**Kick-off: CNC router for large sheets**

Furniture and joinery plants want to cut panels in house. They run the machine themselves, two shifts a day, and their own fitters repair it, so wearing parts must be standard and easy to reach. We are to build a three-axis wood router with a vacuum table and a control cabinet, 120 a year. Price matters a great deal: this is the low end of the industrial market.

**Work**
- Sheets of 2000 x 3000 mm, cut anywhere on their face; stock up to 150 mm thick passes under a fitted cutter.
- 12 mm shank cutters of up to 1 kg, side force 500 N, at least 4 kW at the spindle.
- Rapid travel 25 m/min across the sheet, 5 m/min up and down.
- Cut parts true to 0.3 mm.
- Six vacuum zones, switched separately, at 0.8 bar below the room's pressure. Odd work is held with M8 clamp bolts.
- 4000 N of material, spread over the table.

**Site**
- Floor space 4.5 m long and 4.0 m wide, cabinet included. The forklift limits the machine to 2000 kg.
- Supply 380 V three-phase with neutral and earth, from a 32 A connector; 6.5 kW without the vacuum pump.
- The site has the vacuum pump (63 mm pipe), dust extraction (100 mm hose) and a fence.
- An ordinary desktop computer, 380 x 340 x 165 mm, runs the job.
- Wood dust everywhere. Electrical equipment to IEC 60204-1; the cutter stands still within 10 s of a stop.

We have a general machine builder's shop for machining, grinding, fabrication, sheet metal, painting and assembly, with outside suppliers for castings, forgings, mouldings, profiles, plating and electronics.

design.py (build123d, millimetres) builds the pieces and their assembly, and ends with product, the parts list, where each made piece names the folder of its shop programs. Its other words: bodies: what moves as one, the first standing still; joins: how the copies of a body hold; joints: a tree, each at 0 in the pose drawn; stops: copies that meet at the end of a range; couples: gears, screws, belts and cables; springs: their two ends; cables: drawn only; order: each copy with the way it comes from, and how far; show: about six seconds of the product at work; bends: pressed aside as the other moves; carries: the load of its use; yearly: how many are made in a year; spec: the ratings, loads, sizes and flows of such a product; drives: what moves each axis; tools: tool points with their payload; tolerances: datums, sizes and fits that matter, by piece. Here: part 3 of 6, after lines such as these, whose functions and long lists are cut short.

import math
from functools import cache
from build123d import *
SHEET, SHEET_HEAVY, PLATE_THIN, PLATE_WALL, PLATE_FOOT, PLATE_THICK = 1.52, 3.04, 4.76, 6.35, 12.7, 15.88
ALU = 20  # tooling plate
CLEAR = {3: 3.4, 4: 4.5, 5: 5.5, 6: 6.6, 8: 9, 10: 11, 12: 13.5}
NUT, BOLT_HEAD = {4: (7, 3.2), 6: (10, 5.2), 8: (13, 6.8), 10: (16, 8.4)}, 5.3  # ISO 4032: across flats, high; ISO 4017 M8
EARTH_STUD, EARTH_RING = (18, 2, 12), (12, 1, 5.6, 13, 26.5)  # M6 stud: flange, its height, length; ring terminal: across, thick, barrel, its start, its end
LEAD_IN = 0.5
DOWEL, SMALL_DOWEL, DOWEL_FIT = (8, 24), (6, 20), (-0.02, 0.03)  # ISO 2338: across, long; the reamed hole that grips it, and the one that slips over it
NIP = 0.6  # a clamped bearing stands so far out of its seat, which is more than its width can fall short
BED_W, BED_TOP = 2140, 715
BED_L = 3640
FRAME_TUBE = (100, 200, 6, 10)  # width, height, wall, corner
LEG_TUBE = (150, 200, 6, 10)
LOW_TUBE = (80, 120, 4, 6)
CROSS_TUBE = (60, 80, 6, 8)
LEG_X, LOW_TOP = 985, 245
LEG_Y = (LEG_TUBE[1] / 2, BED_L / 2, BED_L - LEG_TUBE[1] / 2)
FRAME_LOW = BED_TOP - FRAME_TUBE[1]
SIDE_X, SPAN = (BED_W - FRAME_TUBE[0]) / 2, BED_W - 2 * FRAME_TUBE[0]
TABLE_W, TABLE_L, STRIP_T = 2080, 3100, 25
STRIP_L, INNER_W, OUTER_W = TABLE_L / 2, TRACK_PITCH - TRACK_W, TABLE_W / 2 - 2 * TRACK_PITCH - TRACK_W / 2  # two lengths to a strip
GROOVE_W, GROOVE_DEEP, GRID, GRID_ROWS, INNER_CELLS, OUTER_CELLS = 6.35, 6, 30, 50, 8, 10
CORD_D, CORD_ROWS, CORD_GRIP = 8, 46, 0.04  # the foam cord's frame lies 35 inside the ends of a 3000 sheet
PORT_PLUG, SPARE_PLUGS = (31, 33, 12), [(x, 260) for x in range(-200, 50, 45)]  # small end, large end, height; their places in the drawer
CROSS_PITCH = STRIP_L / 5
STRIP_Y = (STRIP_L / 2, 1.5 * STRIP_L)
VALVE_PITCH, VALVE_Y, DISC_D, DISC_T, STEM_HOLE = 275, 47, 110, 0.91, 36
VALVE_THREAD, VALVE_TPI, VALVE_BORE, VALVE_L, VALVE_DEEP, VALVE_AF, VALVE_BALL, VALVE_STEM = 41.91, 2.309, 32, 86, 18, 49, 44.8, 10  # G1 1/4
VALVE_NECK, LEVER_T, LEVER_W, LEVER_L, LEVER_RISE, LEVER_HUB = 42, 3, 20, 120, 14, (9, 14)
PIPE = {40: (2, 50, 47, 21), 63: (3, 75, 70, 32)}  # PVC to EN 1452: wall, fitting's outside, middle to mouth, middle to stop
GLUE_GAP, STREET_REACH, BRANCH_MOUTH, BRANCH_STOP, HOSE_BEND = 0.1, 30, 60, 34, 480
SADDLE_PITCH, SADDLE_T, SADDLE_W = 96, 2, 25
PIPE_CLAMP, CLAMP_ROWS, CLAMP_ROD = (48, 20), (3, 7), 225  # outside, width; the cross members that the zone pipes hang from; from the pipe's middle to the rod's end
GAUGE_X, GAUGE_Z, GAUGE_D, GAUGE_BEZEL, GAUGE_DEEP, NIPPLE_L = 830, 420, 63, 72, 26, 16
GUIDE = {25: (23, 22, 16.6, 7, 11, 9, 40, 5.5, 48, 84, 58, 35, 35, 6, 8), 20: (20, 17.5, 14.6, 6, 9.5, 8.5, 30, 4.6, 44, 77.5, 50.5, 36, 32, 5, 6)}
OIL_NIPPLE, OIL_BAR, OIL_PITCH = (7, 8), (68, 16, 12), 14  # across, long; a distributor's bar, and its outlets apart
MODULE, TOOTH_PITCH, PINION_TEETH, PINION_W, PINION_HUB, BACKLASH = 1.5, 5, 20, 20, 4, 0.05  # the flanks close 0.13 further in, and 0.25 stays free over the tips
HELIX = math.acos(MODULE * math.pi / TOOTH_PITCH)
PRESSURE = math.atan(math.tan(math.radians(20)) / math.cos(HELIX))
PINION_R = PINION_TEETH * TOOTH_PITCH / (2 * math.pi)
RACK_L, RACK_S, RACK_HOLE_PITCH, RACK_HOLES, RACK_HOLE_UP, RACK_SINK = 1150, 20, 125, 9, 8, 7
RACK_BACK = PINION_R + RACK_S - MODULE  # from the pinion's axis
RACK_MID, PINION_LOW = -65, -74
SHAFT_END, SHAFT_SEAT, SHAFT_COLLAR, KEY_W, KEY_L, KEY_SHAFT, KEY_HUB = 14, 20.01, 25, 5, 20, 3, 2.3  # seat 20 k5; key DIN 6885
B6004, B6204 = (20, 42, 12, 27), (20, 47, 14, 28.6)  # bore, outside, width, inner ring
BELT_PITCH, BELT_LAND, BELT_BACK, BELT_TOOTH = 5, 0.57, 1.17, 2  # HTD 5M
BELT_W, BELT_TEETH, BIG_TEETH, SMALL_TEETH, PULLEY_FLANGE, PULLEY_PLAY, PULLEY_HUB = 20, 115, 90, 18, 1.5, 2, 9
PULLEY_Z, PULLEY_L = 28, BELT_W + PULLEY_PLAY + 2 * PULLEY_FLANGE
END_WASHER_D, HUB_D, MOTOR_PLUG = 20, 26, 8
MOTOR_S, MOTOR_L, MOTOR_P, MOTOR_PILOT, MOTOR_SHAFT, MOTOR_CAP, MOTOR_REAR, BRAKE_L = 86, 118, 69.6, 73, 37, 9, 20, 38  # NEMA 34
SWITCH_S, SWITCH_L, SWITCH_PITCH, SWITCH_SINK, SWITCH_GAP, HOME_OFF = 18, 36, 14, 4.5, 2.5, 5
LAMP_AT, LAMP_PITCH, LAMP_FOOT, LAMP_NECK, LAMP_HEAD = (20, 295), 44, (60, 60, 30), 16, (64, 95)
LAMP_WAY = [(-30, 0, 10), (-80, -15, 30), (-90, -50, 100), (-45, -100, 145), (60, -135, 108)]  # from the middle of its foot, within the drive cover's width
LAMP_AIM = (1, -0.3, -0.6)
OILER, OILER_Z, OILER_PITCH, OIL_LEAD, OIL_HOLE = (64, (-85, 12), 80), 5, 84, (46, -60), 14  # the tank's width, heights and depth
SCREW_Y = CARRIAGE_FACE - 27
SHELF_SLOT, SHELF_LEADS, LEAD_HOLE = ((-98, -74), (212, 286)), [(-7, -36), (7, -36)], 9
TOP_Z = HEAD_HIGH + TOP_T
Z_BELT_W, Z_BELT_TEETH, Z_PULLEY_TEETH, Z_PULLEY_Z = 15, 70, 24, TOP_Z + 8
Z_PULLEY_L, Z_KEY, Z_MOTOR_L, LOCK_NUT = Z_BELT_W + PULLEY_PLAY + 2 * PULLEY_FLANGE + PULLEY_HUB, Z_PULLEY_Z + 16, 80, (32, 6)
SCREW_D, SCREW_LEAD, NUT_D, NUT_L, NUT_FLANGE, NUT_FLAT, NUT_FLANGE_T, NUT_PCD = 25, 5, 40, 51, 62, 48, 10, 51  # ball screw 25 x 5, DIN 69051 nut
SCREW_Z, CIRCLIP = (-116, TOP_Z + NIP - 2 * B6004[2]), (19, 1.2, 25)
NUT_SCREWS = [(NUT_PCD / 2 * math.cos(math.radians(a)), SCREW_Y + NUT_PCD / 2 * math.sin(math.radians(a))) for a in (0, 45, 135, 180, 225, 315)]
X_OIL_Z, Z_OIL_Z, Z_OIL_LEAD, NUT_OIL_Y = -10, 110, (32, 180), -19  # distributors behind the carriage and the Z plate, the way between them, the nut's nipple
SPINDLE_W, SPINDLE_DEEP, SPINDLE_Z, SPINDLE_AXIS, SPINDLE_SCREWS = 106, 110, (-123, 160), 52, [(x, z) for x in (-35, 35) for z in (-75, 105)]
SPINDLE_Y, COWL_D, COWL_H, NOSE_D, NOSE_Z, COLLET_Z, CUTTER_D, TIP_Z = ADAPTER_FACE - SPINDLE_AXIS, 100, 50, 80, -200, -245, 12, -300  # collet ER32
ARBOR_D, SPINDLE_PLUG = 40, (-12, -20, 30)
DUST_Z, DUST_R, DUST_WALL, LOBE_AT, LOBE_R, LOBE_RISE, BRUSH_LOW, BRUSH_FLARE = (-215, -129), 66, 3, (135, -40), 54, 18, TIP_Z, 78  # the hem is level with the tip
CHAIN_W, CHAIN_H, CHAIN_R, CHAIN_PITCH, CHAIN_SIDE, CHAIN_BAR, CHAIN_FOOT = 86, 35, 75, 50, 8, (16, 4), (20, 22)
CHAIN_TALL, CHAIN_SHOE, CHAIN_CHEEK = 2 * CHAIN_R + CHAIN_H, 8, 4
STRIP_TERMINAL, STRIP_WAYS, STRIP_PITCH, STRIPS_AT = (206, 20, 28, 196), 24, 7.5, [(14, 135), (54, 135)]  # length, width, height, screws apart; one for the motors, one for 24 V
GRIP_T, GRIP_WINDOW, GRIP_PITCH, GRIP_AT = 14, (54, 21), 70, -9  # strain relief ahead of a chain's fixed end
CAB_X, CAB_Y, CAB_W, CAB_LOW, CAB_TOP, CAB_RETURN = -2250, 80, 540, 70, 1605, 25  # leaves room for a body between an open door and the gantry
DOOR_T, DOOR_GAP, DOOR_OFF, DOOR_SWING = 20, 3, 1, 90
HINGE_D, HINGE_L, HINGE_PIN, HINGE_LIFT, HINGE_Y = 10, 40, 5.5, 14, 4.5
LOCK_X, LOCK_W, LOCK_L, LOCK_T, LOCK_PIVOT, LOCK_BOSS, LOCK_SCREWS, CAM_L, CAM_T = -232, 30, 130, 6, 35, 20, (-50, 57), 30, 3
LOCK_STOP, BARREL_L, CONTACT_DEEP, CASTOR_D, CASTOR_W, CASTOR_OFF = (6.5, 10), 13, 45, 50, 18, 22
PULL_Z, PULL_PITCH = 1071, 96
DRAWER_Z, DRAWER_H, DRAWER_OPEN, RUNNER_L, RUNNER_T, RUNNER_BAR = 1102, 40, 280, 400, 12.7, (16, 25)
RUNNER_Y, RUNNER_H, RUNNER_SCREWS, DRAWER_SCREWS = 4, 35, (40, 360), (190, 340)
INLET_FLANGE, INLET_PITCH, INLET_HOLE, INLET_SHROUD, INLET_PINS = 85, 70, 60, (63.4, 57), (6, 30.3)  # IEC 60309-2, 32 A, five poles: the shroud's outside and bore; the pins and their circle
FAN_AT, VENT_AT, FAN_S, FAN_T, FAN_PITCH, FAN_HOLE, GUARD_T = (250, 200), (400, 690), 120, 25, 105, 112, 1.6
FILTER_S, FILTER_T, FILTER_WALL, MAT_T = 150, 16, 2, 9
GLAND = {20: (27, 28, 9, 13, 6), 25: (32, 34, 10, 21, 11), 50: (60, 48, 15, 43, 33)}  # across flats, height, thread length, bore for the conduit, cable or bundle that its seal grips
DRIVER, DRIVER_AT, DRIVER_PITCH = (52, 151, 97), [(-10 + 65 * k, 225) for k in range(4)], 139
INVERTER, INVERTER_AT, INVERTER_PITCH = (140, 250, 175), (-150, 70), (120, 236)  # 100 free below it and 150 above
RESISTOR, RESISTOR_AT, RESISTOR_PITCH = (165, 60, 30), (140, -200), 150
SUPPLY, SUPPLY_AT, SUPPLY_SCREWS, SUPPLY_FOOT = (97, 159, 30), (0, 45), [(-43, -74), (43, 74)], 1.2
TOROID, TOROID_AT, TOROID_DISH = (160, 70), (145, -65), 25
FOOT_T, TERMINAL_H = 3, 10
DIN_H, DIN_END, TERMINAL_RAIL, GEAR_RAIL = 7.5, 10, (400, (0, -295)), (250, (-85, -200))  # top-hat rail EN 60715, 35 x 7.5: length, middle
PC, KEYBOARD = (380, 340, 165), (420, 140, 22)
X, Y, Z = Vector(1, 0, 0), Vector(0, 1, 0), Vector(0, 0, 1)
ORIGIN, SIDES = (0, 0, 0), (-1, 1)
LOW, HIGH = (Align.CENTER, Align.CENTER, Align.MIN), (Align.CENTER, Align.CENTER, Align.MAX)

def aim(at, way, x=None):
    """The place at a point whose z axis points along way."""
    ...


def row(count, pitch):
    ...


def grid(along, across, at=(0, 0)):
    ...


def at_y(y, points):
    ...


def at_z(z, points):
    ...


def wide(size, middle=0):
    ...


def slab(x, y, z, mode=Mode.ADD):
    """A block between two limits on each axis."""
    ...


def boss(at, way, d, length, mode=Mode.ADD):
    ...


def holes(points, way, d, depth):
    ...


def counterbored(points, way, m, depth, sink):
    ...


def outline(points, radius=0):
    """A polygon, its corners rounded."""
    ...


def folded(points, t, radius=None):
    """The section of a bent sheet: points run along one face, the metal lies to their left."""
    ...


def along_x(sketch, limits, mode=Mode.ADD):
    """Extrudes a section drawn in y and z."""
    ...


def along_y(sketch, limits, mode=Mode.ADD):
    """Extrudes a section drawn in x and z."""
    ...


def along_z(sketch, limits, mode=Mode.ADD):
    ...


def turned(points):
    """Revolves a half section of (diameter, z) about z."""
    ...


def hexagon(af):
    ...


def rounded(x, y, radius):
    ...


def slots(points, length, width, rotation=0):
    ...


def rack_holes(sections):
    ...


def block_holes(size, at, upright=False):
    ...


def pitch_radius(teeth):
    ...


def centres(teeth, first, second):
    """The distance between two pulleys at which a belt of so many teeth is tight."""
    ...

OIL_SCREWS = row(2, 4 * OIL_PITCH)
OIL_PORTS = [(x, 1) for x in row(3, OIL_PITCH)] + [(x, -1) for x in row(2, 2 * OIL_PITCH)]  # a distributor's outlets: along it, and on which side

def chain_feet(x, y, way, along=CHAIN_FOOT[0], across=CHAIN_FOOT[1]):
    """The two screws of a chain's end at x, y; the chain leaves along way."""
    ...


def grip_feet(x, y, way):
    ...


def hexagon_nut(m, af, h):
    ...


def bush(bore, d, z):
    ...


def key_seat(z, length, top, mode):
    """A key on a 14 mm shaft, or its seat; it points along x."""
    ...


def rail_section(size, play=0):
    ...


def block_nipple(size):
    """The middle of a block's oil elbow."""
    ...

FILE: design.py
def make_rail_block(size):
    top, gap, w, length, steel, _, _, m, deep = GUIDE[size][6:]
    with BuildPart() as block:
        slab(wide(steel), wide(w), (gap, top))
        along_x(rounded(wide(w - 1), (gap, top - 1), 3), wide(length))
        along_x(rail_section(size, 0.15), wide(length), Mode.SUBTRACT)
        holes(at_z(top, block_holes(size, (0, 0))), -Z, m, deep)
        boss((length / 2, 0, block_nipple(size)[2]), X, *OIL_NIPPLE)
    return block.part


def make_rack():
    """In the frame of its pinion, z = 0 at the middle of its width; a gap lies at its middle."""
    tip, root, lean = PINION_R - MODULE - 1, PINION_R + 1.25 * MODULE, math.tan(HELIX) * RACK_S / 2
    flank = [(x, TOOTH_PITCH / 4 + BACKLASH / 2 + (PINION_R - x) * math.tan(PRESSURE)) for x in (tip, root)]
    middles = row(RACK_L // TOOTH_PITCH + 3, TOOTH_PITCH)
    comb = [(x, y + lean + dy) for y in middles for x, dy in [(x, -dy) for x, dy in flank] + flank[::-1]]
    gaps = Face(Wire.make_polygon(at_z(-RACK_S / 2, comb + [(0, comb[-1][1]), (0, comb[0][1])])))
    way = Vector(0, -2 * lean, RACK_S)
    with BuildPart() as rack:
        slab((PINION_R - MODULE, RACK_BACK), wide(RACK_L), wide(RACK_S))
        counterbored([(RACK_BACK - RACK_HOLE_UP, y, RACK_S / 2) for y in rack_holes(1)], -Z, 6, RACK_S, RACK_SINK)
        extrude(gaps, way.length, dir=way, clean=False, mode=Mode.SUBTRACT)
    return rack.part


def polar(r, angle):
    return r * math.cos(angle), r * math.sin(angle)


def keyed_bore(z):
    holes([(0, 0, z[0])], Z, SHAFT_END, z[1] - z[0])
    slab((0, SHAFT_END / 2 + KEY_HUB), wide(KEY_W), z, Mode.SUBTRACT)


def make_pinion():
    base, twist = PINION_R * math.cos(PRESSURE), -math.tan(HELIX) / PINION_R

    def half_tooth(r):
        a = math.acos(base / max(r, base))
        return (TOOTH_PITCH / 4 - BACKLASH / 2) / PINION_R + math.tan(PRESSURE) - PRESSURE - math.tan(a) + a

    radii = (PINION_R - 1.25 * MODULE, base, PINION_R, PINION_R + MODULE)
    flank = [(r, -half_tooth(r)) for r in radii] + [(r, half_tooth(r)) for r in radii[::-1]]
    teeth = [polar(r, a + 2 * math.pi * k / PINION_TEETH + twist * (PINION_LOW - RACK_MID)) for k in range(PINION_TEETH) for r, a in flank]
    with BuildPart() as pinion:
        add(Solid.extrude_linear_with_rotation(Face(Wire.make_polygon(at_z(PINION_LOW, teeth))), (0, 0, PINION_LOW), Z * PINION_W, math.degrees(twist * PINION_W)), clean=False)
        boss((0, 0, PINION_LOW + PINION_W), Z, HUB_D, PINION_HUB)
        keyed_bore((PINION_LOW, PINION_LOW + PINION_W + PINION_HUB))
    return pinion.part


def make_pulley(teeth, belt, hub=True):
    """Teeth from z = 0 up, the hub above them, or below on the big one; a groove faces -x, or a tooth +x where the belt asks for it."""
    r, length = pitch_radius(teeth) - BELT_LAND, belt + PULLEY_PLAY + 2 * PULLEY_FLANGE
    groove = [(r, -1.8), (r - BELT_TOOTH - 0.2, -1), (r - BELT_TOOTH - 0.2, 1), (r, 1.8)]
    shift = 0.5 if teeth == SMALL_TEETH else 0
    with BuildPart() as pulley:
        along_z(outline([polar(h, u / r + 2 * math.pi * (k + shift) / teeth) for k in range(teeth) for h, u in groove]), (PULLEY_FLANGE, length - PULLEY_FLANGE))
        for z in (0, length - PULLEY_FLANGE):
            boss((0, 0, z), Z, 2 * r + 4.5, PULLEY_FLANGE)
        if hub:
            boss((0, 0, length), Z, HUB_D, PULLEY_HUB)
            holes([(0, 0, length + PULLEY_HUB / 2)], Y, 4, HUB_D / 2)
        else:
            boss(ORIGIN, -Z, HUB_D, PULLEY_Z - ALU - NIP)
            holes(at_z(0, [polar(0.6 * r, k * math.pi / 3) for k in range(6)]), Z, 0.45 * r, length)
        keyed_bore((-PULLEY_HUB, length + PULLEY_HUB))
    return pulley.part


def make_belt(teeth, first, second, width):
    """Round pulleys at x = 0 and beyond; z = 0 is its middle."""
    r1, r2, c = pitch_radius(first), pitch_radius(second), centres(teeth, first, second)
    a = math.asin((r1 - r2) / c)
    wrap, run = r1 * (math.pi / 2 + a), c * math.cos(a)

    def point(s, h):
        """s along the pitch line from its end at -x, h outside it."""
        if s > teeth * BELT_PITCH / 2 or s < 0:
            x, y = point(-s if s < 0 else teeth * BELT_PITCH - s, h)
            return x, -y
        if s < wrap:
            return polar(r1 + h, math.pi - s / r1)
        if s < wrap + run:
            return (r1 + h) * math.sin(a) + (s - wrap) * math.cos(a), (r1 + h) * math.cos(a) - (s - wrap) * math.sin(a)
        x, y = polar(r2 + h, math.pi / 2 - a - (s - wrap - run) / r2)
        return c + x, y

    tooth = [(-1.5, 0), (-0.6, BELT_TOOTH), (0.6, BELT_TOOTH), (1.5, 0)]
    inside = [point(k * BELT_PITCH + u, -BELT_LAND - depth) for k in range(teeth) for u, depth in tooth]
    top1, top2 = point(wrap, BELT_BACK), point(wrap + run, BELT_BACK)
    with BuildPart() as belt:
        with BuildLine() as back:
            Line(top1, top2)
            ThreePointArc(top2, (c + r2 + BELT_BACK, 0), (top2[0], -top2[1]))
            Line((top2[0], -top2[1]), (top1[0], -top1[1]))
            ThreePointArc((top1[0], -top1[1]), (-r1 - BELT_BACK, 0), top1)
        extrude(Pos(0, 0, -width / 2) * Face(back.wire(), [Wire.make_polygon(at_z(0, inside))]), width, dir=Z, clean=False)
    return belt.part


def make_motor(length):
    """The flange lies on z = 0, the shaft points up, the plug to +x."""
    with BuildPart() as motor:
        along_z(rounded(wide(MOTOR_S), wide(MOTOR_S), 6), (-MOTOR_CAP, 0))
        with BuildSketch(Plane.XY.offset(-MOTOR_CAP)):
            Rectangle(MOTOR_S, MOTOR_S)
            with GridLocations(MOTOR_P + 4, MOTOR_P + 4, 2, 2):
                RectangleRounded(19, 19, 7, mode=Mode.SUBTRACT)
        extrude(amount=MOTOR_CAP - length)
        boss(ORIGIN, Z, MOTOR_PILOT, 2)
        boss((MOTOR_S / 2, 0, MOTOR_REAR / 2 - length), X, 16, MOTOR_PLUG)
        holes(at_z(0, grid(MOTOR_P, MOTOR_P)), -Z, 6.5, MOTOR_CAP)
        holes([(0, 0, 2)], -Z, SHAFT_END + 0.1, 2 + MOTOR_REAR)
    return motor.part


def make_motor_shaft():
    with BuildPart() as shaft:
        turned([(0, 0.1 - MOTOR_REAR), (SHAFT_END, 0.1 - MOTOR_REAR), (SHAFT_END, MOTOR_SHAFT - LEAD_IN), (SHAFT_END - 2 * LEAD_IN, MOTOR_SHAFT), (0, MOTOR_SHAFT)])
        key_seat(MOTOR_SHAFT - 13.5, 25, SHAFT_END / 2 - KEY_SHAFT + KEY_W, Mode.ADD)
    return shaft.part


def make_inner_ring(size, count=1):
    return bush(size[0], size[3], (0, count * size[2]))


def make_outer_ring(size, count=1):
    return bush(size[3] + 0.1, size[1], (0, count * size[2]))


def make_ball_screw():
    (low, high), journal, (groove, clip, _) = SCREW_Z, B6004[0] + 0.01, CIRCLIP  # k5
    clip_z, top = low - B6004[2], Z_PULLEY_Z + Z_PULLEY_L
    with BuildPart() as screw:
        turned([(0, clip_z - 4), (journal - 2, clip_z - 4), (journal, clip_z - 3), (journal, clip_z - clip - 0.1), (groove, clip_z - clip - 0.1), (groove, clip_z), (journal, clip_z), (journal, low), (SCREW_D, low),
                (SCREW_D, high), (journal, high), (journal, TOP_Z), (B6004[0], TOP_Z), (B6004[0], Z_PULLEY_Z - 1), (B6004[0] - 2, Z_PULLEY_Z), (SHAFT_END, Z_PULLEY_Z),
                (SHAFT_END, top - LEAD_IN), (SHAFT_END - 2 * LEAD_IN, top), (0, top)])
        key_seat(Z_KEY, KEY_L, SHAFT_END, Mode.SUBTRACT)
    return screw.part


def make_ball_nut():
    """Its flange seats on z = 0."""
    with BuildPart() as nut:
        Cylinder(NUT_FLANGE / 2, NUT_FLANGE_T, align=LOW)
        slab(wide(NUT_FLANGE), wide(NUT_FLAT), (0, NUT_FLANGE_T), Mode.INTERSECT)
        boss(ORIGIN, -Z, NUT_D, NUT_L - NUT_FLANGE_T)
        boss((0, NUT_OIL_Y, NUT_FLANGE_T), Z, *OIL_NIPPLE)
        holes([(x, y - SCREW_Y, 0) for x, y in NUT_SCREWS], Z, CLEAR[6], NUT_FLANGE_T)
        Hole(SCREW_D / 2 + 0.05)
    return nut.part


def make_lock_nut():
    with BuildPart() as nut:
        turned([(B6004[0], 0), (26, 0), (LOCK_NUT[0], 1.5), (LOCK_NUT[0], LOCK_NUT[1]), (B6004[0], LOCK_NUT[1])])
        with PolarLocations(LOCK_NUT[0] / 2, 4):
            Box(4, 4, LOCK_NUT[1], align=LOW, mode=Mode.SUBTRACT)
    return nut.part


def make_circlip():
    groove, t, d = CIRCLIP
    with BuildPart() as clip:
        add(bush(groove, d, (-t, 0)))
        slab((0, d), wide(2), (-t, 0), Mode.SUBTRACT)
    return clip.part


def make_spindle_body():
    """About its axis, at the head's heights."""
    (low, high), back = SPINDLE_Z, SPINDLE_AXIS
    with BuildPart() as body:
        along_z(rounded(wide(SPINDLE_W), (back - SPINDLE_DEEP, back), 8), SPINDLE_Z)
        for s in SIDES:
            for y in row(4, 20):
                slab((s * SPINDLE_W / 2, s * (SPINDLE_W / 2 - 2)), wide(5, y), (low + 20, high - 20), Mode.SUBTRACT)
        turned([(0, low), (NOSE_D, low), (NOSE_D, NOSE_Z + 4), (NOSE_D - 8, NOSE_Z), (0, NOSE_Z)])
        holes([(0, 0, NOSE_Z)], Z, ARBOR_D + 0.1, 40)
        holes(at_y(back, SPINDLE_SCREWS), -Y, 8, 16)
    return body.part


def make_spindle_cowl():
    low = SPINDLE_Z[1]
    with BuildPart() as cowl:
        turned([(0, low), (COWL_D, low), (COWL_D, low + COWL_H - 14), (COWL_D - 20, low + COWL_H), (0, low + COWL_H)])
        for r in (12, 22, 32):  # air inlet
            add(bush(2 * r - 5, 2 * r, (low + COWL_H - 3, low + COWL_H)), mode=Mode.SUBTRACT)
    return cowl.part


def make_spindle_plug():
    with BuildPart() as plug:
        turned([(0, 0), (30, 0), (30, 12), (25, 14), (25, SPINDLE_PLUG[2] - 4), (20, SPINDLE_PLUG[2]), (0, SPINDLE_PLUG[2])])
    return plug.part


def make_spindle_shaft():
    with BuildPart() as shaft:
        turned([(0, NOSE_Z + 39.9), (ARBOR_D, NOSE_Z + 39.9), (ARBOR_D, COLLET_Z + 9), (32, COLLET_Z + 9), (23, NOSE_Z), (0, NOSE_Z)])
    return shaft.part


def make_collet_nut():
    """The nut with its collet."""
    low = COLLET_Z
    with BuildPart() as nut:
        turned([(CUTTER_D, low), (44, low), (50, low + 4), (50, low + 23), (ARBOR_D, low + 23), (ARBOR_D, low + 8), (32, low + 8), (32, low + 9), (23, NOSE_Z), (CUTTER_D, NOSE_Z)])
        with Locations((0, 0, low)), PolarLocations(25, 6):
            Box(5, 6, 12, align=LOW, mode=Mode.SUBTRACT)
    return nut.part


def make_cutter():
    with BuildPart() as cutter:
        boss((0, 0, TIP_Z), Z, CUTTER_D, NOSE_Z - 5 - TIP_Z)
        for s in SIDES:  # two straight flutes
            slab((s * 1.5, s * CUTTER_D), (0, s * CUTTER_D), (TIP_Z, COLLET_Z - 10), Mode.SUBTRACT)
    return cutter.part


def make_brush():
    top, d = DUST_Z[0], 2 * DUST_R - 10.2
    with BuildPart() as brush:
        turned([(d, top + 7), (d, top), (2 * DUST_R, top), (2 * BRUSH_FLARE, BRUSH_LOW), (2 * BRUSH_FLARE - 3, BRUSH_LOW), (2 * DUST_R - 3, top - 1.5), (d - 3, top - 1.5), (d - 3, top + 7)])
    return brush.part


def make_chain(end, runs):
    """The lower run leaves x = 0 along x; the upper one comes back to x = end."""
    bend, middle, inside = (runs + end) / 2, CHAIN_TALL / 2, CHAIN_W / 2 - CHAIN_SIDE
    length = runs + math.pi * CHAIN_R
    links = round(length / CHAIN_PITCH)

    def station(k):
        """On the pitch line, k links from the fixed end; its y points into the bend."""
        s = k * length / links
        turn = min(max((s - bend) / CHAIN_R, 0), math.pi)
        x = min(s, bend) + CHAIN_R * math.sin(turn) - max(s - bend - math.pi * CHAIN_R, 0)
        return Location((x, middle - CHAIN_R * math.cos(turn)), math.degrees(turn))

    with BuildSketch() as side:
        with Locations((bend, middle)):
            Circle(middle)
            Circle(middle - CHAIN_H, mode=Mode.SUBTRACT)
            Rectangle(CHAIN_TALL, CHAIN_TALL, align=(Align.MAX, Align.CENTER), mode=Mode.SUBTRACT)
        add(rounded((0, bend), (0, CHAIN_H), 0))
        add(rounded((end, bend), (CHAIN_TALL - CHAIN_H, CHAIN_TALL), 0))
        with Locations(*[station(k) for k in range(1, links)]):
            Circle(4, mode=Mode.SUBTRACT)
            Polygon((0, 7), (5, CHAIN_H / 2 + 1), (-5, CHAIN_H / 2 + 1), align=None, mode=Mode.SUBTRACT)
    with BuildSketch() as bars:
        with Locations(*[station(k + 0.5) for k in range(1, links - 1)]), GridLocations(0, CHAIN_H - CHAIN_BAR[1] - 2, 1, 2):
            Rectangle(*CHAIN_BAR)
        add(rounded((0, 2 * CHAIN_FOOT[0]), (0, CHAIN_BAR[1]), 0))
    with BuildPart() as chain:
        along_y(bars.sketch, wide(2 * inside))
        holes(at_z(0, chain_feet(0, 0, X)), Z, CLEAR[6], CHAIN_BAR[1])
        extrude([Plane.XZ.offset(y) * side.face() for y in (-inside, CHAIN_W / 2)], CHAIN_SIDE, dir=Y, clean=False)
    return chain.part


def make_chain_end():
    """The moving end's bracket: its foot lies on the last link, its cheeks hold that link's sides."""
    with BuildPart() as bracket:
        slab((0, 2 * CHAIN_FOOT[0]), wide(CHAIN_W + 2 * CHAIN_CHEEK), (-CHAIN_H / 2 - 8, CHAIN_SHOE))
        slab((0, 2 * CHAIN_FOOT[0]), wide(CHAIN_W + 0.2), (-CHAIN_H, 0.1), Mode.SUBTRACT)
        holes(at_z(CHAIN_SHOE, chain_feet(0, 0, X)), -Z, 6, CHAIN_SHOE)
    return bracket.part


# ======== Bought: vacuum

def sector(r, angles):
    with BuildSketch() as shape:
        Circle(r[1])
        Circle(r[0], mode=Mode.SUBTRACT)
        add(outline([(0, 0)] + [polar(2 * r[1], math.radians(a)) for a in (angles[0], sum(angles) / 2, angles[1])]), mode=Mode.INTERSECT)
    return shape.sketch


def make_valve_body():
    """The pipe runs along y, the stem along z."""
    end, thread = VALVE_L / 2, VALVE_L / 2 - VALVE_DEEP
    with BuildPart() as body:
        along_y(hexagon(VALVE_AF), wide(VALVE_L))
        boss((0, -thread, 0), Y, VALVE_AF + 9, 2 * thread)
        boss(ORIGIN, Z, 2 * LEVER_HUB[1], VALVE_NECK)
        along_z(sector(LEVER_HUB, (80, 100)), (VALVE_NECK, VALVE_NECK + LEVER_T))  # the lever's stop
        Sphere(VALVE_BALL / 2 + 0.05, rotation=(90, 0, 0), mode=Mode.SUBTRACT)
        holes([(0, -end, 0)], Y, VALVE_BORE, VALVE_L)
        holes([ORIGIN], Z, VALVE_STEM + 0.1, VALVE_NECK)
        for s in SIDES:
            holes([(0, s * end, 0)], -s * Y, VALVE_THREAD, VALVE_DEEP)
    return body.part


def stem_flats(d, across):
    with BuildSketch() as shape:
        Circle(d / 2)
        Rectangle(d, across, mode=Mode.INTERSECT)
    return shape.sketch


def make_valve_ball():
    with BuildPart() as ball:
        Sphere(VALVE_BALL / 2, rotation=(0, 90, 0))
        boss(ORIGIN, Z, VALVE_STEM, VALVE_NECK + 0.1)
        along_z(stem_flats(VALVE_STEM, 8.2), (VALVE_NECK, VALVE_NECK + LEVER_T))
        boss((0, 0, VALVE_NECK), Z, 8, LEVER_T + NUT[8][1] + 2)
        holes([(-VALVE_BALL, 0, 0)], X, VALVE_BORE, 2 * VALVE_BALL)
    return ball.part


def make_valve_lever():
    low, high = VALVE_NECK + 0.1, VALVE_NECK + LEVER_RISE
    with BuildPart() as lever:
        boss((0, 0, low), Z, 2 * LEVER_HUB[1], LEVER_T)
        along_y(outline([(0, low), (-16, low), (-30, high), (-40, high), (-40, high + LEVER_T), (-29, high + LEVER_T), (-15, low + LEVER_T), (0, low + LEVER_T)]), wide(LEVER_W - 4))
        along_z(slots([(-15 - LEVER_L / 2, 0)], LEVER_L - 30, LEVER_W), (high - 1.5, high + LEVER_T + 1.5))
        along_z(sector((LEVER_HUB[0] - 0.2, LEVER_HUB[1] + 1), (-10, 100)), (low, low + LEVER_T), Mode.SUBTRACT)
        along_z(stem_flats(VALVE_STEM, 8.2), (low, low + LEVER_T), Mode.SUBTRACT)
    return lever.part


def fitting(*legs):
    """A PVC fitting; each leg is its way, pipe size, and the distances to its mouth and its stop."""
    big = max(leg[1] for leg in legs)
    with BuildPart() as body:
        Sphere(PIPE[big][1] / 2 + 1, rotation=(35, 25, 0))
        for way, d, mouth, _ in legs:
            boss(ORIGIN, way, PIPE[d][1], mouth)
        Sphere(big / 2 - PIPE[big][0] + 0.5, rotation=(35, 25, 0), mode=Mode.SUBTRACT)
        for way, d, mouth, stop in legs:
            holes([ORIGIN], way, d - 2 * PIPE[d][0] - 4, mouth)
            if stop < mouth:
                holes([way * stop], way, d + 2 * GLUE_GAP, mouth - stop)
    return body.part


def socket(way, d):
    return way, d, *PIPE[d][2:]


def make_street_elbow():
    with BuildPart() as elbow:
        add(fitting(socket(Y, 40), (-Z, 40, STREET_REACH, STREET_REACH)))
        add(bush(VALVE_BORE, VALVE_THREAD, (-STREET_REACH - VALVE_DEEP + 1, -STREET_REACH)))
    return elbow.part


def make_manifold_tee():
    return fitting(socket(X, 63), socket(-X, 63), (-Y, 40, BRANCH_MOUTH, BRANCH_STOP))


def make_manifold_elbow():
    return fitting(socket(X, 63), socket(Y, 63))


def make_zone_tee():
    return fitting(socket(Y, 40), socket(-Y, 40), socket(Z, 40))


def make_zone_elbow():
    return fitting(socket(-Y, 40), socket(Z, 40))


def make_manifold_plug():
    """With a nipple for the gauge's hose."""
    length = PIPE[63][2] - PIPE[63][3]
    with BuildPart() as plug:
        turned([(57, 0), (63, 0), (63, length), (75, length), (75, length + 4), (8, length + 4), (8, length + NIPPLE_L), (4, length + NIPPLE_L), (4, length), (57, length)])
    return plug.part


def make_zone_hose(shift):
    """Runs along y and steps aside by shift."""
    length = STRIP_Y[0] - VALVE_Y - 2 * PIPE[40][3]
    a = math.acos(1 - shift / (2 * HOSE_BEND))
    start = length / 2 - HOSE_BEND * math.sin(a)
    with BuildPart() as hose:
        with BuildLine() as way:
            Line((0, 0), (0, start))
            TangentArc((0, start), (shift / 2, length / 2), tangent=(0, 1))
            TangentArc((shift / 2, length / 2), (shift, length - start), tangent=(math.sin(a), math.cos(a)))
            Line((shift, length - start), (shift, length))
        with BuildSketch(Plane.XZ):
            Circle(20)
            Circle(VALVE_BORE / 2, mode=Mode.SUBTRACT)
        sweep(path=way.wire())
    return hose.part


def make_saddle():
    """Over a 63 mm pipe that runs along y and lies on z = 0."""
    r = 63 / 2
    with BuildSketch() as strap:
        with Locations((0, r)):
            Circle(r + SADDLE_T)
        add(rounded(wide(63 + 2 * SADDLE_T), (0, r), 0))
        add(rounded(wide(SADDLE_PITCH + 18), (0, SADDLE_T), 0))
        with Locations((0, r)):
            Circle(r, mode=Mode.SUBTRACT)
        add(rounded(wide(63), (-r, r), 0), mode=Mode.SUBTRACT)
    with BuildPart() as saddle:
        along_y(strap.sketch, wide(SADDLE_W))
        holes([(x, 0, 0) for x in row(2, SADDLE_PITCH)], Z, CLEAR[4], SADDLE_T)
    return saddle.part


def make_pipe_hanger():
    """A two-screw clamp round a 40 mm pipe that runs along y, on its M8 rod."""
    d, w = PIPE_CLAMP
    with BuildPart() as hanger:
        boss((0, -w / 2, 0), Y, d, w)
        slab(wide(d + 32), wide(w), wide(6))
        along_z(hexagon(NUT[8][0]), (0, d / 2 + 14))
        boss(ORIGIN, Z, 8, CLAMP_ROD)
        for x in row(2, d + 16):
            boss((x, 0, -3), -Z, 10, 4)
        holes([(0, -w / 2, 0)], Y, 40, w)
    return hanger.part


def make_cord(cells):
    """Foam cord as it lies, squeezed into a frame of grooves in a strip; z = 0 is their floor."""
    w, length = cells * GRID, CORD_ROWS * GRID
    with BuildPart() as cord:
        with BuildSketch():
            RectangleRounded(w + GROOVE_W + CORD_GRIP, length + GROOVE_W + CORD_GRIP, GROOVE_W)
            Rectangle(w - GROOVE_W - CORD_GRIP, length - GROOVE_W - CORD_GRIP, mode=Mode.SUBTRACT)
        extrude(amount=CORD_D)
    return cord.part


def make_port_plug():
    small, large, h = PORT_PLUG
    with BuildPart() as plug:
        turned([(0, 0), (small, 0), (large, h), (large - 8, h), (large - 8, 4), (8, 4), (8, h), (0, h)])
    return plug.part


def make_gauge_case():
    with BuildPart() as case:
        turned([(0, -GAUGE_DEEP - NIPPLE_L), (8, -GAUGE_DEEP - NIPPLE_L), (8, -GAUGE_DEEP), (GAUGE_D, -GAUGE_DEEP), (GAUGE_D, 0), (GAUGE_BEZEL, 0), (GAUGE_BEZEL - 4, 6), (GAUGE_D - 3, 6), (GAUGE_D - 3, 0), (0, 0)])
    return case.part


def make_gauge_dial():
    with BuildPart() as dial:
        Cylinder(GAUGE_D / 2 - 1.5, 1, align=LOW)
        Hole(2)
        with Locations((0, 0, 0.7)), PolarLocations(GAUGE_D / 2 - 7, 11, -45, 270, endpoint=True):
            Box(6, 1, 0.3, align=LOW, mode=Mode.SUBTRACT)
    return dial.part


def make_gauge_pointer():
    with BuildPart() as pointer:
        boss(ORIGIN, Z, 4, 1)
        boss((0, 0, 1), Z, 7, 2)
        along_z(outline([(-7, 5), (-5, 7), (17, -17)]), (2, 3))
    return pointer.part

# ======== Bought: switches, lamp and oilers

def make_home_switch():
    with BuildPart() as switch:
        along_z(rounded(wide(SWITCH_L), wide(SWITCH_S), 1.5), (0, SWITCH_S))
        counterbored([(x, 0, SWITCH_S) for x in row(2, SWITCH_PITCH)], -Z, 4, SWITCH_S, SWITCH_SINK)
    return switch.part


def operator(*head):
    """A 22 mm operator: its collar seats on z = 0."""
    with BuildPart() as body:
        turned([(0, -BARREL_L), (22, -BARREL_L), (22, 0), *head, (0, head[-1][1])])
    return body.part


def make_stop_button():
    return operator((29.5, 0), (29.5, 11), (20, 11), (20, 20), (40, 20), (40, 31), (34, 37), (20, 39))


def make_signal_lamp():
    return operator((29, 0), (29, 6), (25, 11), (14, 13))


def make_selector():
    with BuildPart() as selector:
        add(operator((30, 0), (30, 7), (26, 9)))
        along_z(slots([(0, 0)], 26, 8, 90), (9, 25))
    return selector.part


def make_blanking_plug():
    return operator((29, 0), (27, 3))


def make_contact_block():
    """With its fixing ring, which seats on z = 0 behind the panel."""
    with BuildPart() as block:
        Cylinder(14.5, BARREL_L, align=LOW)
        holes([ORIGIN], Z, 22, BARREL_L)
        slab(wide(20), wide(38), (BARREL_L, CONTACT_DEEP))
    return block.part


def make_gland(m):
    af, h, thread, bore, seal = GLAND[m]
    with BuildPart() as gland:
        along_z(hexagon(af), (0, 6))
        turned([(0, -thread), (m, -thread), (m, 0), (af - 4, 0), (af - 4, 12), (af - 1, 12), (af - 1, h - 8), (bore + 5, h), (0, h)])
        holes([(0, 0, h)], -Z, bore, h - 6)
        Hole(seal / 2 + 0.2)
    return gland.part


def make_grommet(d, t):
    """For a hole in a wall that lies above z = 0."""
    with BuildPart() as grommet:
        turned([(d - 5, -1.5), (d, -1.5), (d + 1.5, 0), (d, 0), (d, t), (d + 4, t), (d + 3, t + 1.5), (d - 5, t + 1.5)])
    return grommet.part


def make_lead_bush():
    """Its collar seats on z = 0."""
    d = LEAD_HOLE + 0.04
    with BuildPart() as sleeve:
        turned([(5, -PLATE_THICK), (d - 1, -PLATE_THICK), (d, 1 - PLATE_THICK), (d, 0), (d + 4, 0), (d + 3, 1.5), (5, 1.5)])
    return sleeve.part


def make_cord_grip():
    with BuildPart() as grip:
        slab(wide(GRIP_T, GRIP_AT), wide(CHAIN_W), (0, CHAIN_H))
        slab(wide(GRIP_T, GRIP_AT), wide(GRIP_WINDOW[0]), wide(GRIP_WINDOW[1], CHAIN_H / 2), Mode.SUBTRACT)
        holes(at_z(0, grip_feet(0, 0, X)), Z, CLEAR[4], CHAIN_H)
    return grip.part


def make_gland_nut(m):
    return hexagon_nut(m, GLAND[m][0], 6)


def make_work_lamp():
    """About the middle of its foot, which lies on x = 0."""
    (w, h, t), (d, length) = LAMP_FOOT, LAMP_HEAD
    way = Vector(LAMP_AIM).normalized()
    with BuildPart() as lamp:
        with BuildLine() as neck:
            Spline(*LAMP_WAY, tangents=[-X, way])
        with BuildSketch(Plane(LAMP_WAY[0], z_dir=-X)):
            Circle(LAMP_NECK / 2)
        sweep(path=neck.edge())
        along_x(rounded(wide(w), wide(h), 6), (-4, 0))
        along_x(rounded(wide(w / 2), wide(h), 6), (-t, 0))
        holes([(0, y, 0) for y in row(2, LAMP_PITCH)], -X, CLEAR[5], 4)
        with BuildPart(mode=Mode.PRIVATE) as shade:
            turned([(0, -3), (22, -3), (d - 14, 14), (d - 14, 0.4 * length), (d + 10, 0.6 * length), (d + 10, length), (d + 4, length), (d, length - 6), (0, length - 6)])
        with Locations(aim(LAMP_WAY[-1], way)):
            add(shade.part)
    return lamp.part


def make_oiler_tank():
    """Its back lies on z = 0, y points up, the screws lie on x."""
    w, (low, high), out = OILER
    with BuildPart() as tank:
        along_y(rounded(wide(w), (0, out), 8), (low, high))
        along_z(rounded(wide(OILER_PITCH + 16), wide(20), 4), (0, 4))
        holes([(x, 0, 0) for x in row(2, OILER_PITCH)], Z, CLEAR[6], 4)
    return tank.part


def make_oiler_cap():
    _, (_, high), out = OILER
    with BuildPart() as cap:
        boss((-12, high, out - 20), Y, 36, 14)
    return cap.part


def make_oiler_lever():
    _, (_, high), _ = OILER
    with BuildPart() as lever:
        boss((14, high, 24), Y, 20, 22)
        along_x(outline([(high + 18, 18), (high + 18, 28), (high + 78, 52), (high + 82, 41)], 2), wide(12, 14))
    return lever.part


def make_distributor():
    """A metering unit in each outlet, a plug in those that aren't used; the feed comes in at one end and may go on from the other."""
    length, w, h = OIL_BAR
    with BuildPart() as bar:
        Box(length, w, h, align=LOW)
        for x, side in OIL_PORTS:
            boss((x, side * w / 2, h / 2), Y * side, *OIL_NIPPLE)
        for s in SIDES:
            boss((s * length / 2, 0, h / 2), X * s, *OIL_NIPPLE)
        holes([(x, 0, 0) for x in OIL_SCREWS], Z, CLEAR[4], h)
    return bar.part


def make_terminal_strip():
    length, w, h, pitch = STRIP_TERMINAL
    with BuildPart() as strip:
        slab(wide(w), wide(length), (0, 4))
        slab(wide(w), wide(pitch - 12), (0, h))
        holes([(x, y, h) for x in row(2, w / 2) for y in row(STRIP_WAYS, STRIP_PITCH)], -Z, 5, 4)
        holes([(0, y, 0) for y in row(2, pitch)], Z, CLEAR[4], 4)
    return strip.part


# ======== Bought: cabinet

def make_castor_fork():
    offset, axle = CASTOR_OFF, CASTOR_D / 2 - CAB_LOW
    with BuildPart() as fork:
        along_y(outline([(-16, -8), (18, -8), (offset + 8, axle), (offset, axle - 8), (offset - 9, axle - 3)], 4), wide(CASTOR_W + 8))
        slab(wide(4 * offset), wide(CASTOR_W + 4), (axle - 10, -12), Mode.SUBTRACT)
        turned([(0, -12), (36, -12), (36, 0), (10, 0), (10, 15), (0, 15)])
        boss((offset, -CASTOR_W / 2 - 6, axle), Y, 6, CASTOR_W + 12)
        along_y(outline([(14, -12), (14, -10), (40, -10), (59, -15), (59, -17), (40, -12)]), wide(CASTOR_W))  # brake pedal
    return fork.part


def make_castor_wheel():
    with BuildPart() as wheel:
        boss((CASTOR_OFF, -CASTOR_W / 2, CASTOR_D / 2 - CAB_LOW), Y, CASTOR_D, CASTOR_W)
        fillet(wheel.edges().filter_by(GeomType.CIRCLE), 4)
        holes([(CASTOR_OFF, -CASTOR_W, CASTOR_D / 2 - CAB_LOW)], Y, 6.1, 2 * CASTOR_W)
    return wheel.part


def hinge_barrel(z, heel):
    """A barrel with the heel that is welded, at x = -r."""
    r = HINGE_D / 2
    boss((0, 0, z[0]), Z, HINGE_D, z[1] - z[0])
    along_z(outline([(0, 0), (-r, heel[0]), (-r, heel[1]), (0, math.copysign(r - 0.5, heel[1]))]), z)


def make_hinge_pin():
    with BuildPart() as half:
        hinge_barrel((-HINGE_L / 2, 0), (1, 14))
        boss(ORIGIN, Z, HINGE_PIN, HINGE_LIFT - 1)
    return half.part


def make_hinge_socket():
    with BuildPart() as half:
        hinge_barrel((0, HINGE_L / 2), (-HINGE_Y - DOOR_OFF, -18))
        holes([ORIGIN], Z, HINGE_PIN + 0.1, HINGE_LIFT)
    return half.part


LOCK_REACH = DOOR_T + SHEET  # from the door's face to the back of the cabinet's return


def make_lock_housing():
    """About its pivot on the door's face; y points up."""
    with BuildPart() as housing:
        along_z(rounded(wide(LOCK_W), wide(LOCK_L, -LOCK_PIVOT), 6), (0, LOCK_T))
        boss((0, 0, 0.5 - LOCK_REACH), Z, LOCK_BOSS, LOCK_REACH - 0.5)
        along_z(sector(LOCK_STOP, (80, 100)), (-LOCK_REACH - CAM_T, 0.5 - LOCK_REACH))  # the cam's stop
        holes([(0, 0, LOCK_T)], -Z, 10.1, LOCK_T + LOCK_REACH)
        holes([(0, y - LOCK_PIVOT, 0) for y in LOCK_SCREWS], Z, 4, LOCK_T - 1)
    return housing.part


def make_lock_handle():
    with BuildPart() as handle:
        along_z(rounded(wide(18), (12 - LOCK_L * 0.75, 12), 5), (LOCK_T + 0.1, LOCK_T + 8))
        boss((0, 0, -LOCK_REACH), Z, 10, LOCK_T + 1 + LOCK_REACH)
        along_z(stem_flats(9, 7), (-LOCK_REACH - CAM_T, -LOCK_REACH))
    return handle.part


def make_lock_cam():
    z = (-LOCK_REACH - CAM_T, -LOCK_REACH)
    with BuildPart() as cam:
        boss((0, 0, z[0]), Z, LOCK_BOSS, CAM_T)
        along_z(rounded((-CAM_L, 0), wide(14), 4), z)
        along_z(sector((LOCK_STOP[0] - 0.2, LOCK_STOP[1] + 1), (-10, 100)), z, Mode.SUBTRACT)
        along_z(stem_flats(9, 7), z, Mode.SUBTRACT)
    return cam.part


def make_pull():
    a = PULL_PITCH / 2
    with BuildPart() as pull:
        along_y(folded([(a + 5, 0), (a + 5, 28), (-a - 5, 28), (-a - 5, 0)], 10, 5), wide(10))
        holes([(x, 0, 0) for x in row(2, PULL_PITCH)], Z, 4, 10)
    return pull.part


def make_runner_track():
    """Its back lies on z = 0; it runs from x = 0 to the rear, where it is turned in as a stop."""
    with BuildPart() as track:
        slab((0, RUNNER_L), wide(RUNNER_H), (0, 9))
        slab((0, RUNNER_L - 1), wide(RUNNER_H - 2), (1, 9), Mode.SUBTRACT)
        for s in SIDES:
            slab((0, RUNNER_L), (s * RUNNER_H / 2, s * (RUNNER_H / 2 - 4)), (8, 9))
        holes([(x, 0, 0) for x in RUNNER_SCREWS], Z, CLEAR[4], 1)
    return track.part


def make_runner_blade():
    with BuildPart() as blade:
        slab((0, RUNNER_L - 1), wide(RUNNER_H - 2.2), (3.7, 7.9))
        slab((0, RUNNER_L - 4), wide(RUNNER_H - 14), (7.9, RUNNER_T))
        slab((1, RUNNER_L - 2), wide(RUNNER_H - 17), (3.7, RUNNER_T - 3), Mode.SUBTRACT)
        for s in SIDES:  # ball cages
            slab((0, RUNNER_L - 1), (s * (RUNNER_H / 2 - 1.1), s * 9), (1.1, 3.7))
        holes([(x, 0, RUNNER_T) for x in DRAWER_SCREWS], -Z, 4, 3)
    return blade.part


def make_fan():
    with BuildPart() as fan:
        along_z(rounded(wide(FAN_S), wide(FAN_S), 6), (0, FAN_T))
        Hole(FAN_S / 2 - 3)
        boss(ORIGIN, Z, 42, FAN_T)
        with Locations((0, 0, FAN_T / 2)), PolarLocations(FAN_S / 3 - 1, 7):
            Box(40, 26, 1.5, rotation=(40, 0, 0))
        holes(at_z(0, grid(FAN_PITCH, FAN_PITCH)), Z, CLEAR[4], FAN_T)
    return fan.part


def make_fan_guard():
    with BuildPart() as guard:
        with BuildSketch():
            for r in range(FAN_S // 2 - 6, 0, -9):
                Circle(r)
                Circle(r - GUARD_T, mode=Mode.SUBTRACT)
            with PolarLocations(0, 2, 45, 180):
                Rectangle(FAN_PITCH * math.sqrt(2), 2 * GUARD_T)
            with GridLocations(FAN_PITCH, FAN_PITCH, 2, 2):
                Circle(4.5)
                Circle(CLEAR[4] / 2, mode=Mode.SUBTRACT)
        extrude(amount=GUARD_T)
    return guard.part


def make_filter_frame():
    inside = FILTER_S - 2 * FILTER_WALL
    with BuildPart() as frame:
        along_z(rounded(wide(FILTER_S), wide(FILTER_S), 6), (0, FILTER_T - FILTER_WALL))
        along_z(rounded(wide(inside), wide(inside), 4), (FILTER_WALL, FILTER_T), Mode.SUBTRACT)
        holes([ORIGIN], Z, FAN_HOLE, FILTER_WALL)
        holes(at_z(0, grid(FAN_PITCH, FAN_PITCH)), Z, CLEAR[4], FILTER_WALL)
    return frame.part


def make_filter_mat():
    inside, top = FILTER_S - 2 * FILTER_WALL, FILTER_T - FILTER_WALL
    with BuildPart() as mat:
        along_z(rounded(wide(inside), wide(inside), 4), (top - MAT_T, top))
    return mat.part


def make_filter_grille():
    z = (FILTER_T - FILTER_WALL, FILTER_T)
    with BuildPart() as grille:
        along_z(rounded(wide(FILTER_S), wide(FILTER_S), 6), z)
        along_z(slots([(0, y) for y in row(12, 11)], FILTER_S - 16, 8), z, Mode.SUBTRACT)
    return grille.part


def make_mains_inlet():
    """Its flange lies on z = 0; the shroud leans to -y."""
    start, way, (outside, bore), (pin, circle) = Vector(0, 10, -14), Vector(0, -0.5, 1).normalized(), INLET_SHROUD, INLET_PINS
    with BuildPart() as inlet:
        boss(start, way, outside, 88)
        slab(wide(200), wide(200), (-40, 0), Mode.SUBTRACT)
        along_z(rounded(wide(INLET_FLANGE), wide(INLET_FLANGE), 6), (0, 5))
        holes([start + way * 42], way, bore, 46)
        with Locations(aim(start + way * 42, way, X)), PolarLocations(circle / 2, 5, 270):
            Cylinder(pin / 2, 44, align=LOW)
        boss(ORIGIN, -Z, INLET_HOLE - 2, 20)
        holes(at_z(0, grid(INLET_PITCH, INLET_PITCH)), Z, 4, 5)
    return inlet.part


def cased(size, inset, screws, m):
    """A unit on a finned foot that is screwed to the backplate."""
    w, h, deep = size
    slab(wide(w), wide(h), (0, FOOT_T))
    slab(wide(w), wide(h - 2 * inset), (0, deep))
    along_y(slots([(x, 16) for x in row(int(w // 9), 8)], 22, 4, 90), wide(h - 2 * inset), Mode.SUBTRACT)
    holes(at_z(0, screws), Z, CLEAR[m], FOOT_T)


def make_driver():
    with BuildPart() as driver:
        cased(DRIVER, 13, [(0, y) for y in row(2, DRIVER_PITCH)], 4)
        slab(wide(12), wide(100), (DRIVER[2], DRIVER[2] + TERMINAL_H))
    return driver.part


def make_inverter():
    with BuildPart() as inverter:
        cased(INVERTER, 15, grid(*INVERTER_PITCH), 4)
        slab(wide(70), (10, 95), (INVERTER[2], INVERTER[2] + 5))  # keypad
    return inverter.part


def make_resistor():
    length, w, h = RESISTOR
    with BuildPart() as resistor:
        slab(wide(length), wide(w / 2), (0, FOOT_T))
        slab(wide(RESISTOR_PITCH - 14), wide(w), (0, h))
        holes([(x, 0, 0) for x in row(2, RESISTOR_PITCH)], Z, CLEAR[4], FOOT_T)
    return resistor.part


def make_supply():
    w, h, deep = SUPPLY
    with BuildPart() as supply:
        slab(wide(w), wide(h), (0, deep))
        slab(wide(w - 4), (-h / 2, 14 - h / 2), (18, deep), Mode.SUBTRACT)
        for x, y in SUPPLY_SCREWS:
            slab(wide(12, x), wide(12, y), (SUPPLY_FOOT, deep), Mode.SUBTRACT)
        holes(at_z(0, SUPPLY_SCREWS), Z, CLEAR[3], SUPPLY_FOOT)
    return supply.part


def make_toroid():
    d, h = TOROID
    with BuildPart() as toroid:
        Cylinder(d / 2, h, align=LOW)
        fillet(toroid.edges().filter_by(GeomType.CIRCLE), 18)
        holes([(0, 0, h)], -Z, 50, TOROID_DISH)
        Hole(CLEAR[8] / 2)
    return toroid.part


def make_din_rail(length):
    with BuildPart() as rail:
        half = [(13.5, 0), (13.5, DIN_H - 1), (17.5, DIN_H - 1), (17.5, DIN_H), (12.5, DIN_H), (12.5, 1)]
        along_x(outline(half + [(-y, z) for y, z in half[::-1]]), wide(length))
        holes([(x, 0, 0) for x in row(2, length - 2 * DIN_END)], Z, CLEAR[4], 1)
    return rail.part


def make_rail_unit(size):
    """A unit that clips on the top-hat rail, with its terminal screws."""
    w, h, deep, _, ways, _ = size
    with BuildPart() as unit:
        slab(wide(w), wide(h), (3, 0.7 * deep))
        slab(wide(w), wide(h - 36), (3, deep))
        slab(wide(w), wide(27.2), (0, DIN_H), Mode.SUBTRACT)
        slab(wide(w), wide(35), (DIN_H - 1, DIN_H), Mode.SUBTRACT)
        holes([(x, y, 0.7 * deep) for x in row(ways, w / ways) for y in row(2, h - 18)], -Z, 4, 5)
    return unit.part


def make_computer():
    w, deep, h = PC
    with BuildPart() as case:
        along_y(rounded(wide(w), (0, h), 4), wide(deep))
        along_y(slots([(x - 80, h / 2) for x in row(14, 11)], h - 50, 5, 90), (-deep / 2, 2 - deep / 2), Mode.SUBTRACT)
        boss((w / 2 - 40, -deep / 2, h / 2), -Y, 16, 2)
    return case.part


def make_keyboard():
    w, deep, h = KEYBOARD
    with BuildPart() as keyboard:
        along_z(rounded(wide(w), wide(deep), 6), (0, h - 6))
        with Locations(*[(0, y, h - 6) for y in row(6, 20)]):
            Box(w - 20, 17, 6, align=LOW)
    return keyboard.part


# ======== Where each copy goes, on which body, and in what order
# Screws of the rails, racks, gantry and head, and the set screws, go in with medium thread locker

PLACES, BODIES, JOINS, ORDER = {}, {"bed": []}, [], []
HERE = [Location()]


class Bench:
    """A frame in which pieces are put on a body; a named one is a group that is built aside."""

    def __init__(self, body, frame=Location(), name=None, steps=None):
        self.body, self.frame, self.name = body, frame, name
        self.steps = [] if name else ORDER if steps is None else steps

    def at(self, place=Location(), body=None):
        return Bench(body or self.body, self.frame * place, steps=self.steps)

    def aside(self, name, place=Location(), body=None):
        return Bench(body or self.body, self.frame * place, name)

    def point(self, p):
        return [round(v, 3) for v in (self.frame * Pos(p)).position]

    def way(self, v):
        return [round(c, 4) for c in (self.frame * Pos(v)).position - self.frame.position]

    def place(self, name, places, body=None):
        """Names the next copies of a piece."""
        known = PLACES.setdefault(name, [])
        known += [self.frame * p for p in places]
        names = [f"{name}-{k + 1}" for k in range(len(known) - len(places), len(known))]
        BODIES.setdefault(body or self.body, []).extend(names)
        return names

    def step(self, names, way, travel, then=None):
        """then: a second move, which leads out of a hollow."""
        move = {"path": [self.way(way * travel), self.way(then)]} if then else {"from": self.way(way), "travel": travel}
        self.steps.append({"put": list(names), **move})
        return names

    def put(self, name, places, way, travel, body=None, then=None):
        return self.step(self.place(name, places, body), way, travel, then)

    def one(self, name, place, way, travel, body=None):
        return self.put(name, [place], way, travel, body)[0]

    def lay(self, name, place, how):
        # An endless belt is slipped over its pulleys, and a chain is laid into its tray
        self.steps.append({"put": self.place(name, [place]), "in_place": how})
        return self.steps[-1]["put"][0]

    def fasten(self, name, points, out, travel=20, body=None, then=None):
        return self.put(name, [aim(p, out) for p in points], out, travel, body, then)

    def screws(self, m, length, points, out, body=None):
        return self.fasten(f"Cap screw M{m}x{length}", points, out, length + 15, body)

    def buttons(self, m, length, points, out, body=None, then=None):
        return self.fasten(f"Button screw M{m}x{length}", points, out, length + 8, body, then)

    def mount(self, group, *path):
        ORDER.append({"group": group.name, "steps": group.steps})
        self.steps.append({"put": ["@" + group.name], "path": [self.way(move) for move in path]})


def join(how, copies, *others):
    """Joins each copy to each of the others."""
    JOINS.extend([a, b, how] for a in ([copies] if isinstance(copies, str) else copies) for b in others)


def at(*points):
    return [Pos(p) for p in points]


def hand(s):
    """The right one as drawn, the left one turned about z."""
    return Rot(0, 0, 0 if s > 0 else 180)


def weld_stud(bench, host):
    join("weld", bench.put("Earth stud", HERE, Z, 20), host)


def set_earth(bench):
    """A ring terminal on its stud; the wire leaves along x."""
    bench.put("Earth ring", at((0, 0, EARTH_STUD[1])), Z, 20)
    bench.put("Nyloc nut M6", at((0, 0, EARTH_STUD[1] + EARTH_RING[1])), Z, 20)


def set_bushes(bench, points, out, host):
    join("press", bench.fasten("Lead bush", points, out), host)


def set_pins(bench, points, out, host, proud=SMALL_DOWEL[1] / 2):
    """Dowels that stand out of a face."""
    pins = bench.fasten("Small dowel", [Vector(p) - out * (SMALL_DOWEL[1] - proud) for p in points], out, 25)
    join("press", pins, host)
    return pins


def set_distributor(bench):
    bench.put("Oil distributor", HERE, Z, 20)
    bench.screws(4, 20, [(x, 0, OIL_BAR[2]) for x in OIL_SCREWS], Z)


SIDE_NAME = {-1: "left", 1: "right"}
bed = Bench("bed")

# ---- The welded bed
spots = [(s, k) for s in SIDES for k in range(3)]
feet = bed.put("Foot plate", at(*[(s * LEG_X, LEG_Y[k], 0) for s, k in spots]), Z, 20)
legs = dict(zip(spots, bed.put("Leg", at(*[(s * LEG_X, LEG_Y[k], PLATE_FOOT) for s, k in spots]), Z, 30)))
for foot, leg in zip(feet, legs.values()):
    join("weld", foot, leg)
LOW_Z, LEG_OUT, BAY_Y = LOW_TOP - LOW_TUBE[1] / 2, LEG_X + LEG_TUBE[0] / 2, row(2, LEG_Y[1] - LEG_Y[0])
low_rails = [bed.one(name, Pos(0, y, LOW_Z), Z, 420) for name, y in (("End rail", LOW_TUBE[0] / 2), ("Middle rail", LEG_Y[1]), ("End rail", BED_L - LOW_TUBE[0] / 2))]
for k, rail in enumerate(low_rails):
    join("weld", rail, legs[-1, k], legs[1, k])
for s in SIDES:
    for k in (0, 1):
        join("weld", bed.one("Side rail", Pos(s * (LEG_OUT - LOW_TUBE[0] / 2), LEG_Y[1] + BAY_Y[k], LOW_Z) * Rot(0, 0, 90), Z, 420), legs[s, k], legs[s, k + 1])
FRAME_Z = FRAME_LOW + FRAME_TUBE[1] / 2
side_beams = {s: bed.one(SIDE_NAME[s].title() + " side beam", Pos(s * SIDE_X, 0, FRAME_Z), Z, 30) for s in SIDES}
for s, k in spots:
    join("weld", legs[s, k], side_beams[s])
end_beams = bed.put("End beam", [Pos(0, FRAME_TUBE[0] / 2, FRAME_Z), Pos(0, BED_L - FRAME_TUBE[0] / 2, FRAME_Z) * hand(-1)], Z, 220)
MEMBER_Z = BED_TOP - CROSS_TUBE[1] / 2
members = bed.put("Cross member", at(*[(0, k * CROSS_PITCH, MEMBER_Z) for k in range(1, 10) if k not in (5, *CLAMP_ROWS)]), Z, 120)
members += bed.put("Hanger member", at(*[(0, k * CROSS_PITCH, MEMBER_Z) for k in CLAMP_ROWS]), Z, 120)
members += bed.put("Joint member", at(*[(0, y, MEMBER_Z) for y in (STRIP_L, TABLE_L)]), Z, 120)
join("weld", end_beams + members, *side_beams.values())
for beam_end, k, y, out in zip(end_beams, (0, 2), (0, BED_L), (-Y, Y)):
    join("weld", beam_end, legs[-1, k], legs[1, k])
    join("weld", bed.one("Fascia", aim((0, y, BED_TOP), out, Z.cross(out)), out, 20), beam_end, *side_beams.values())
ARM_X = 2 * VALVE_PITCH
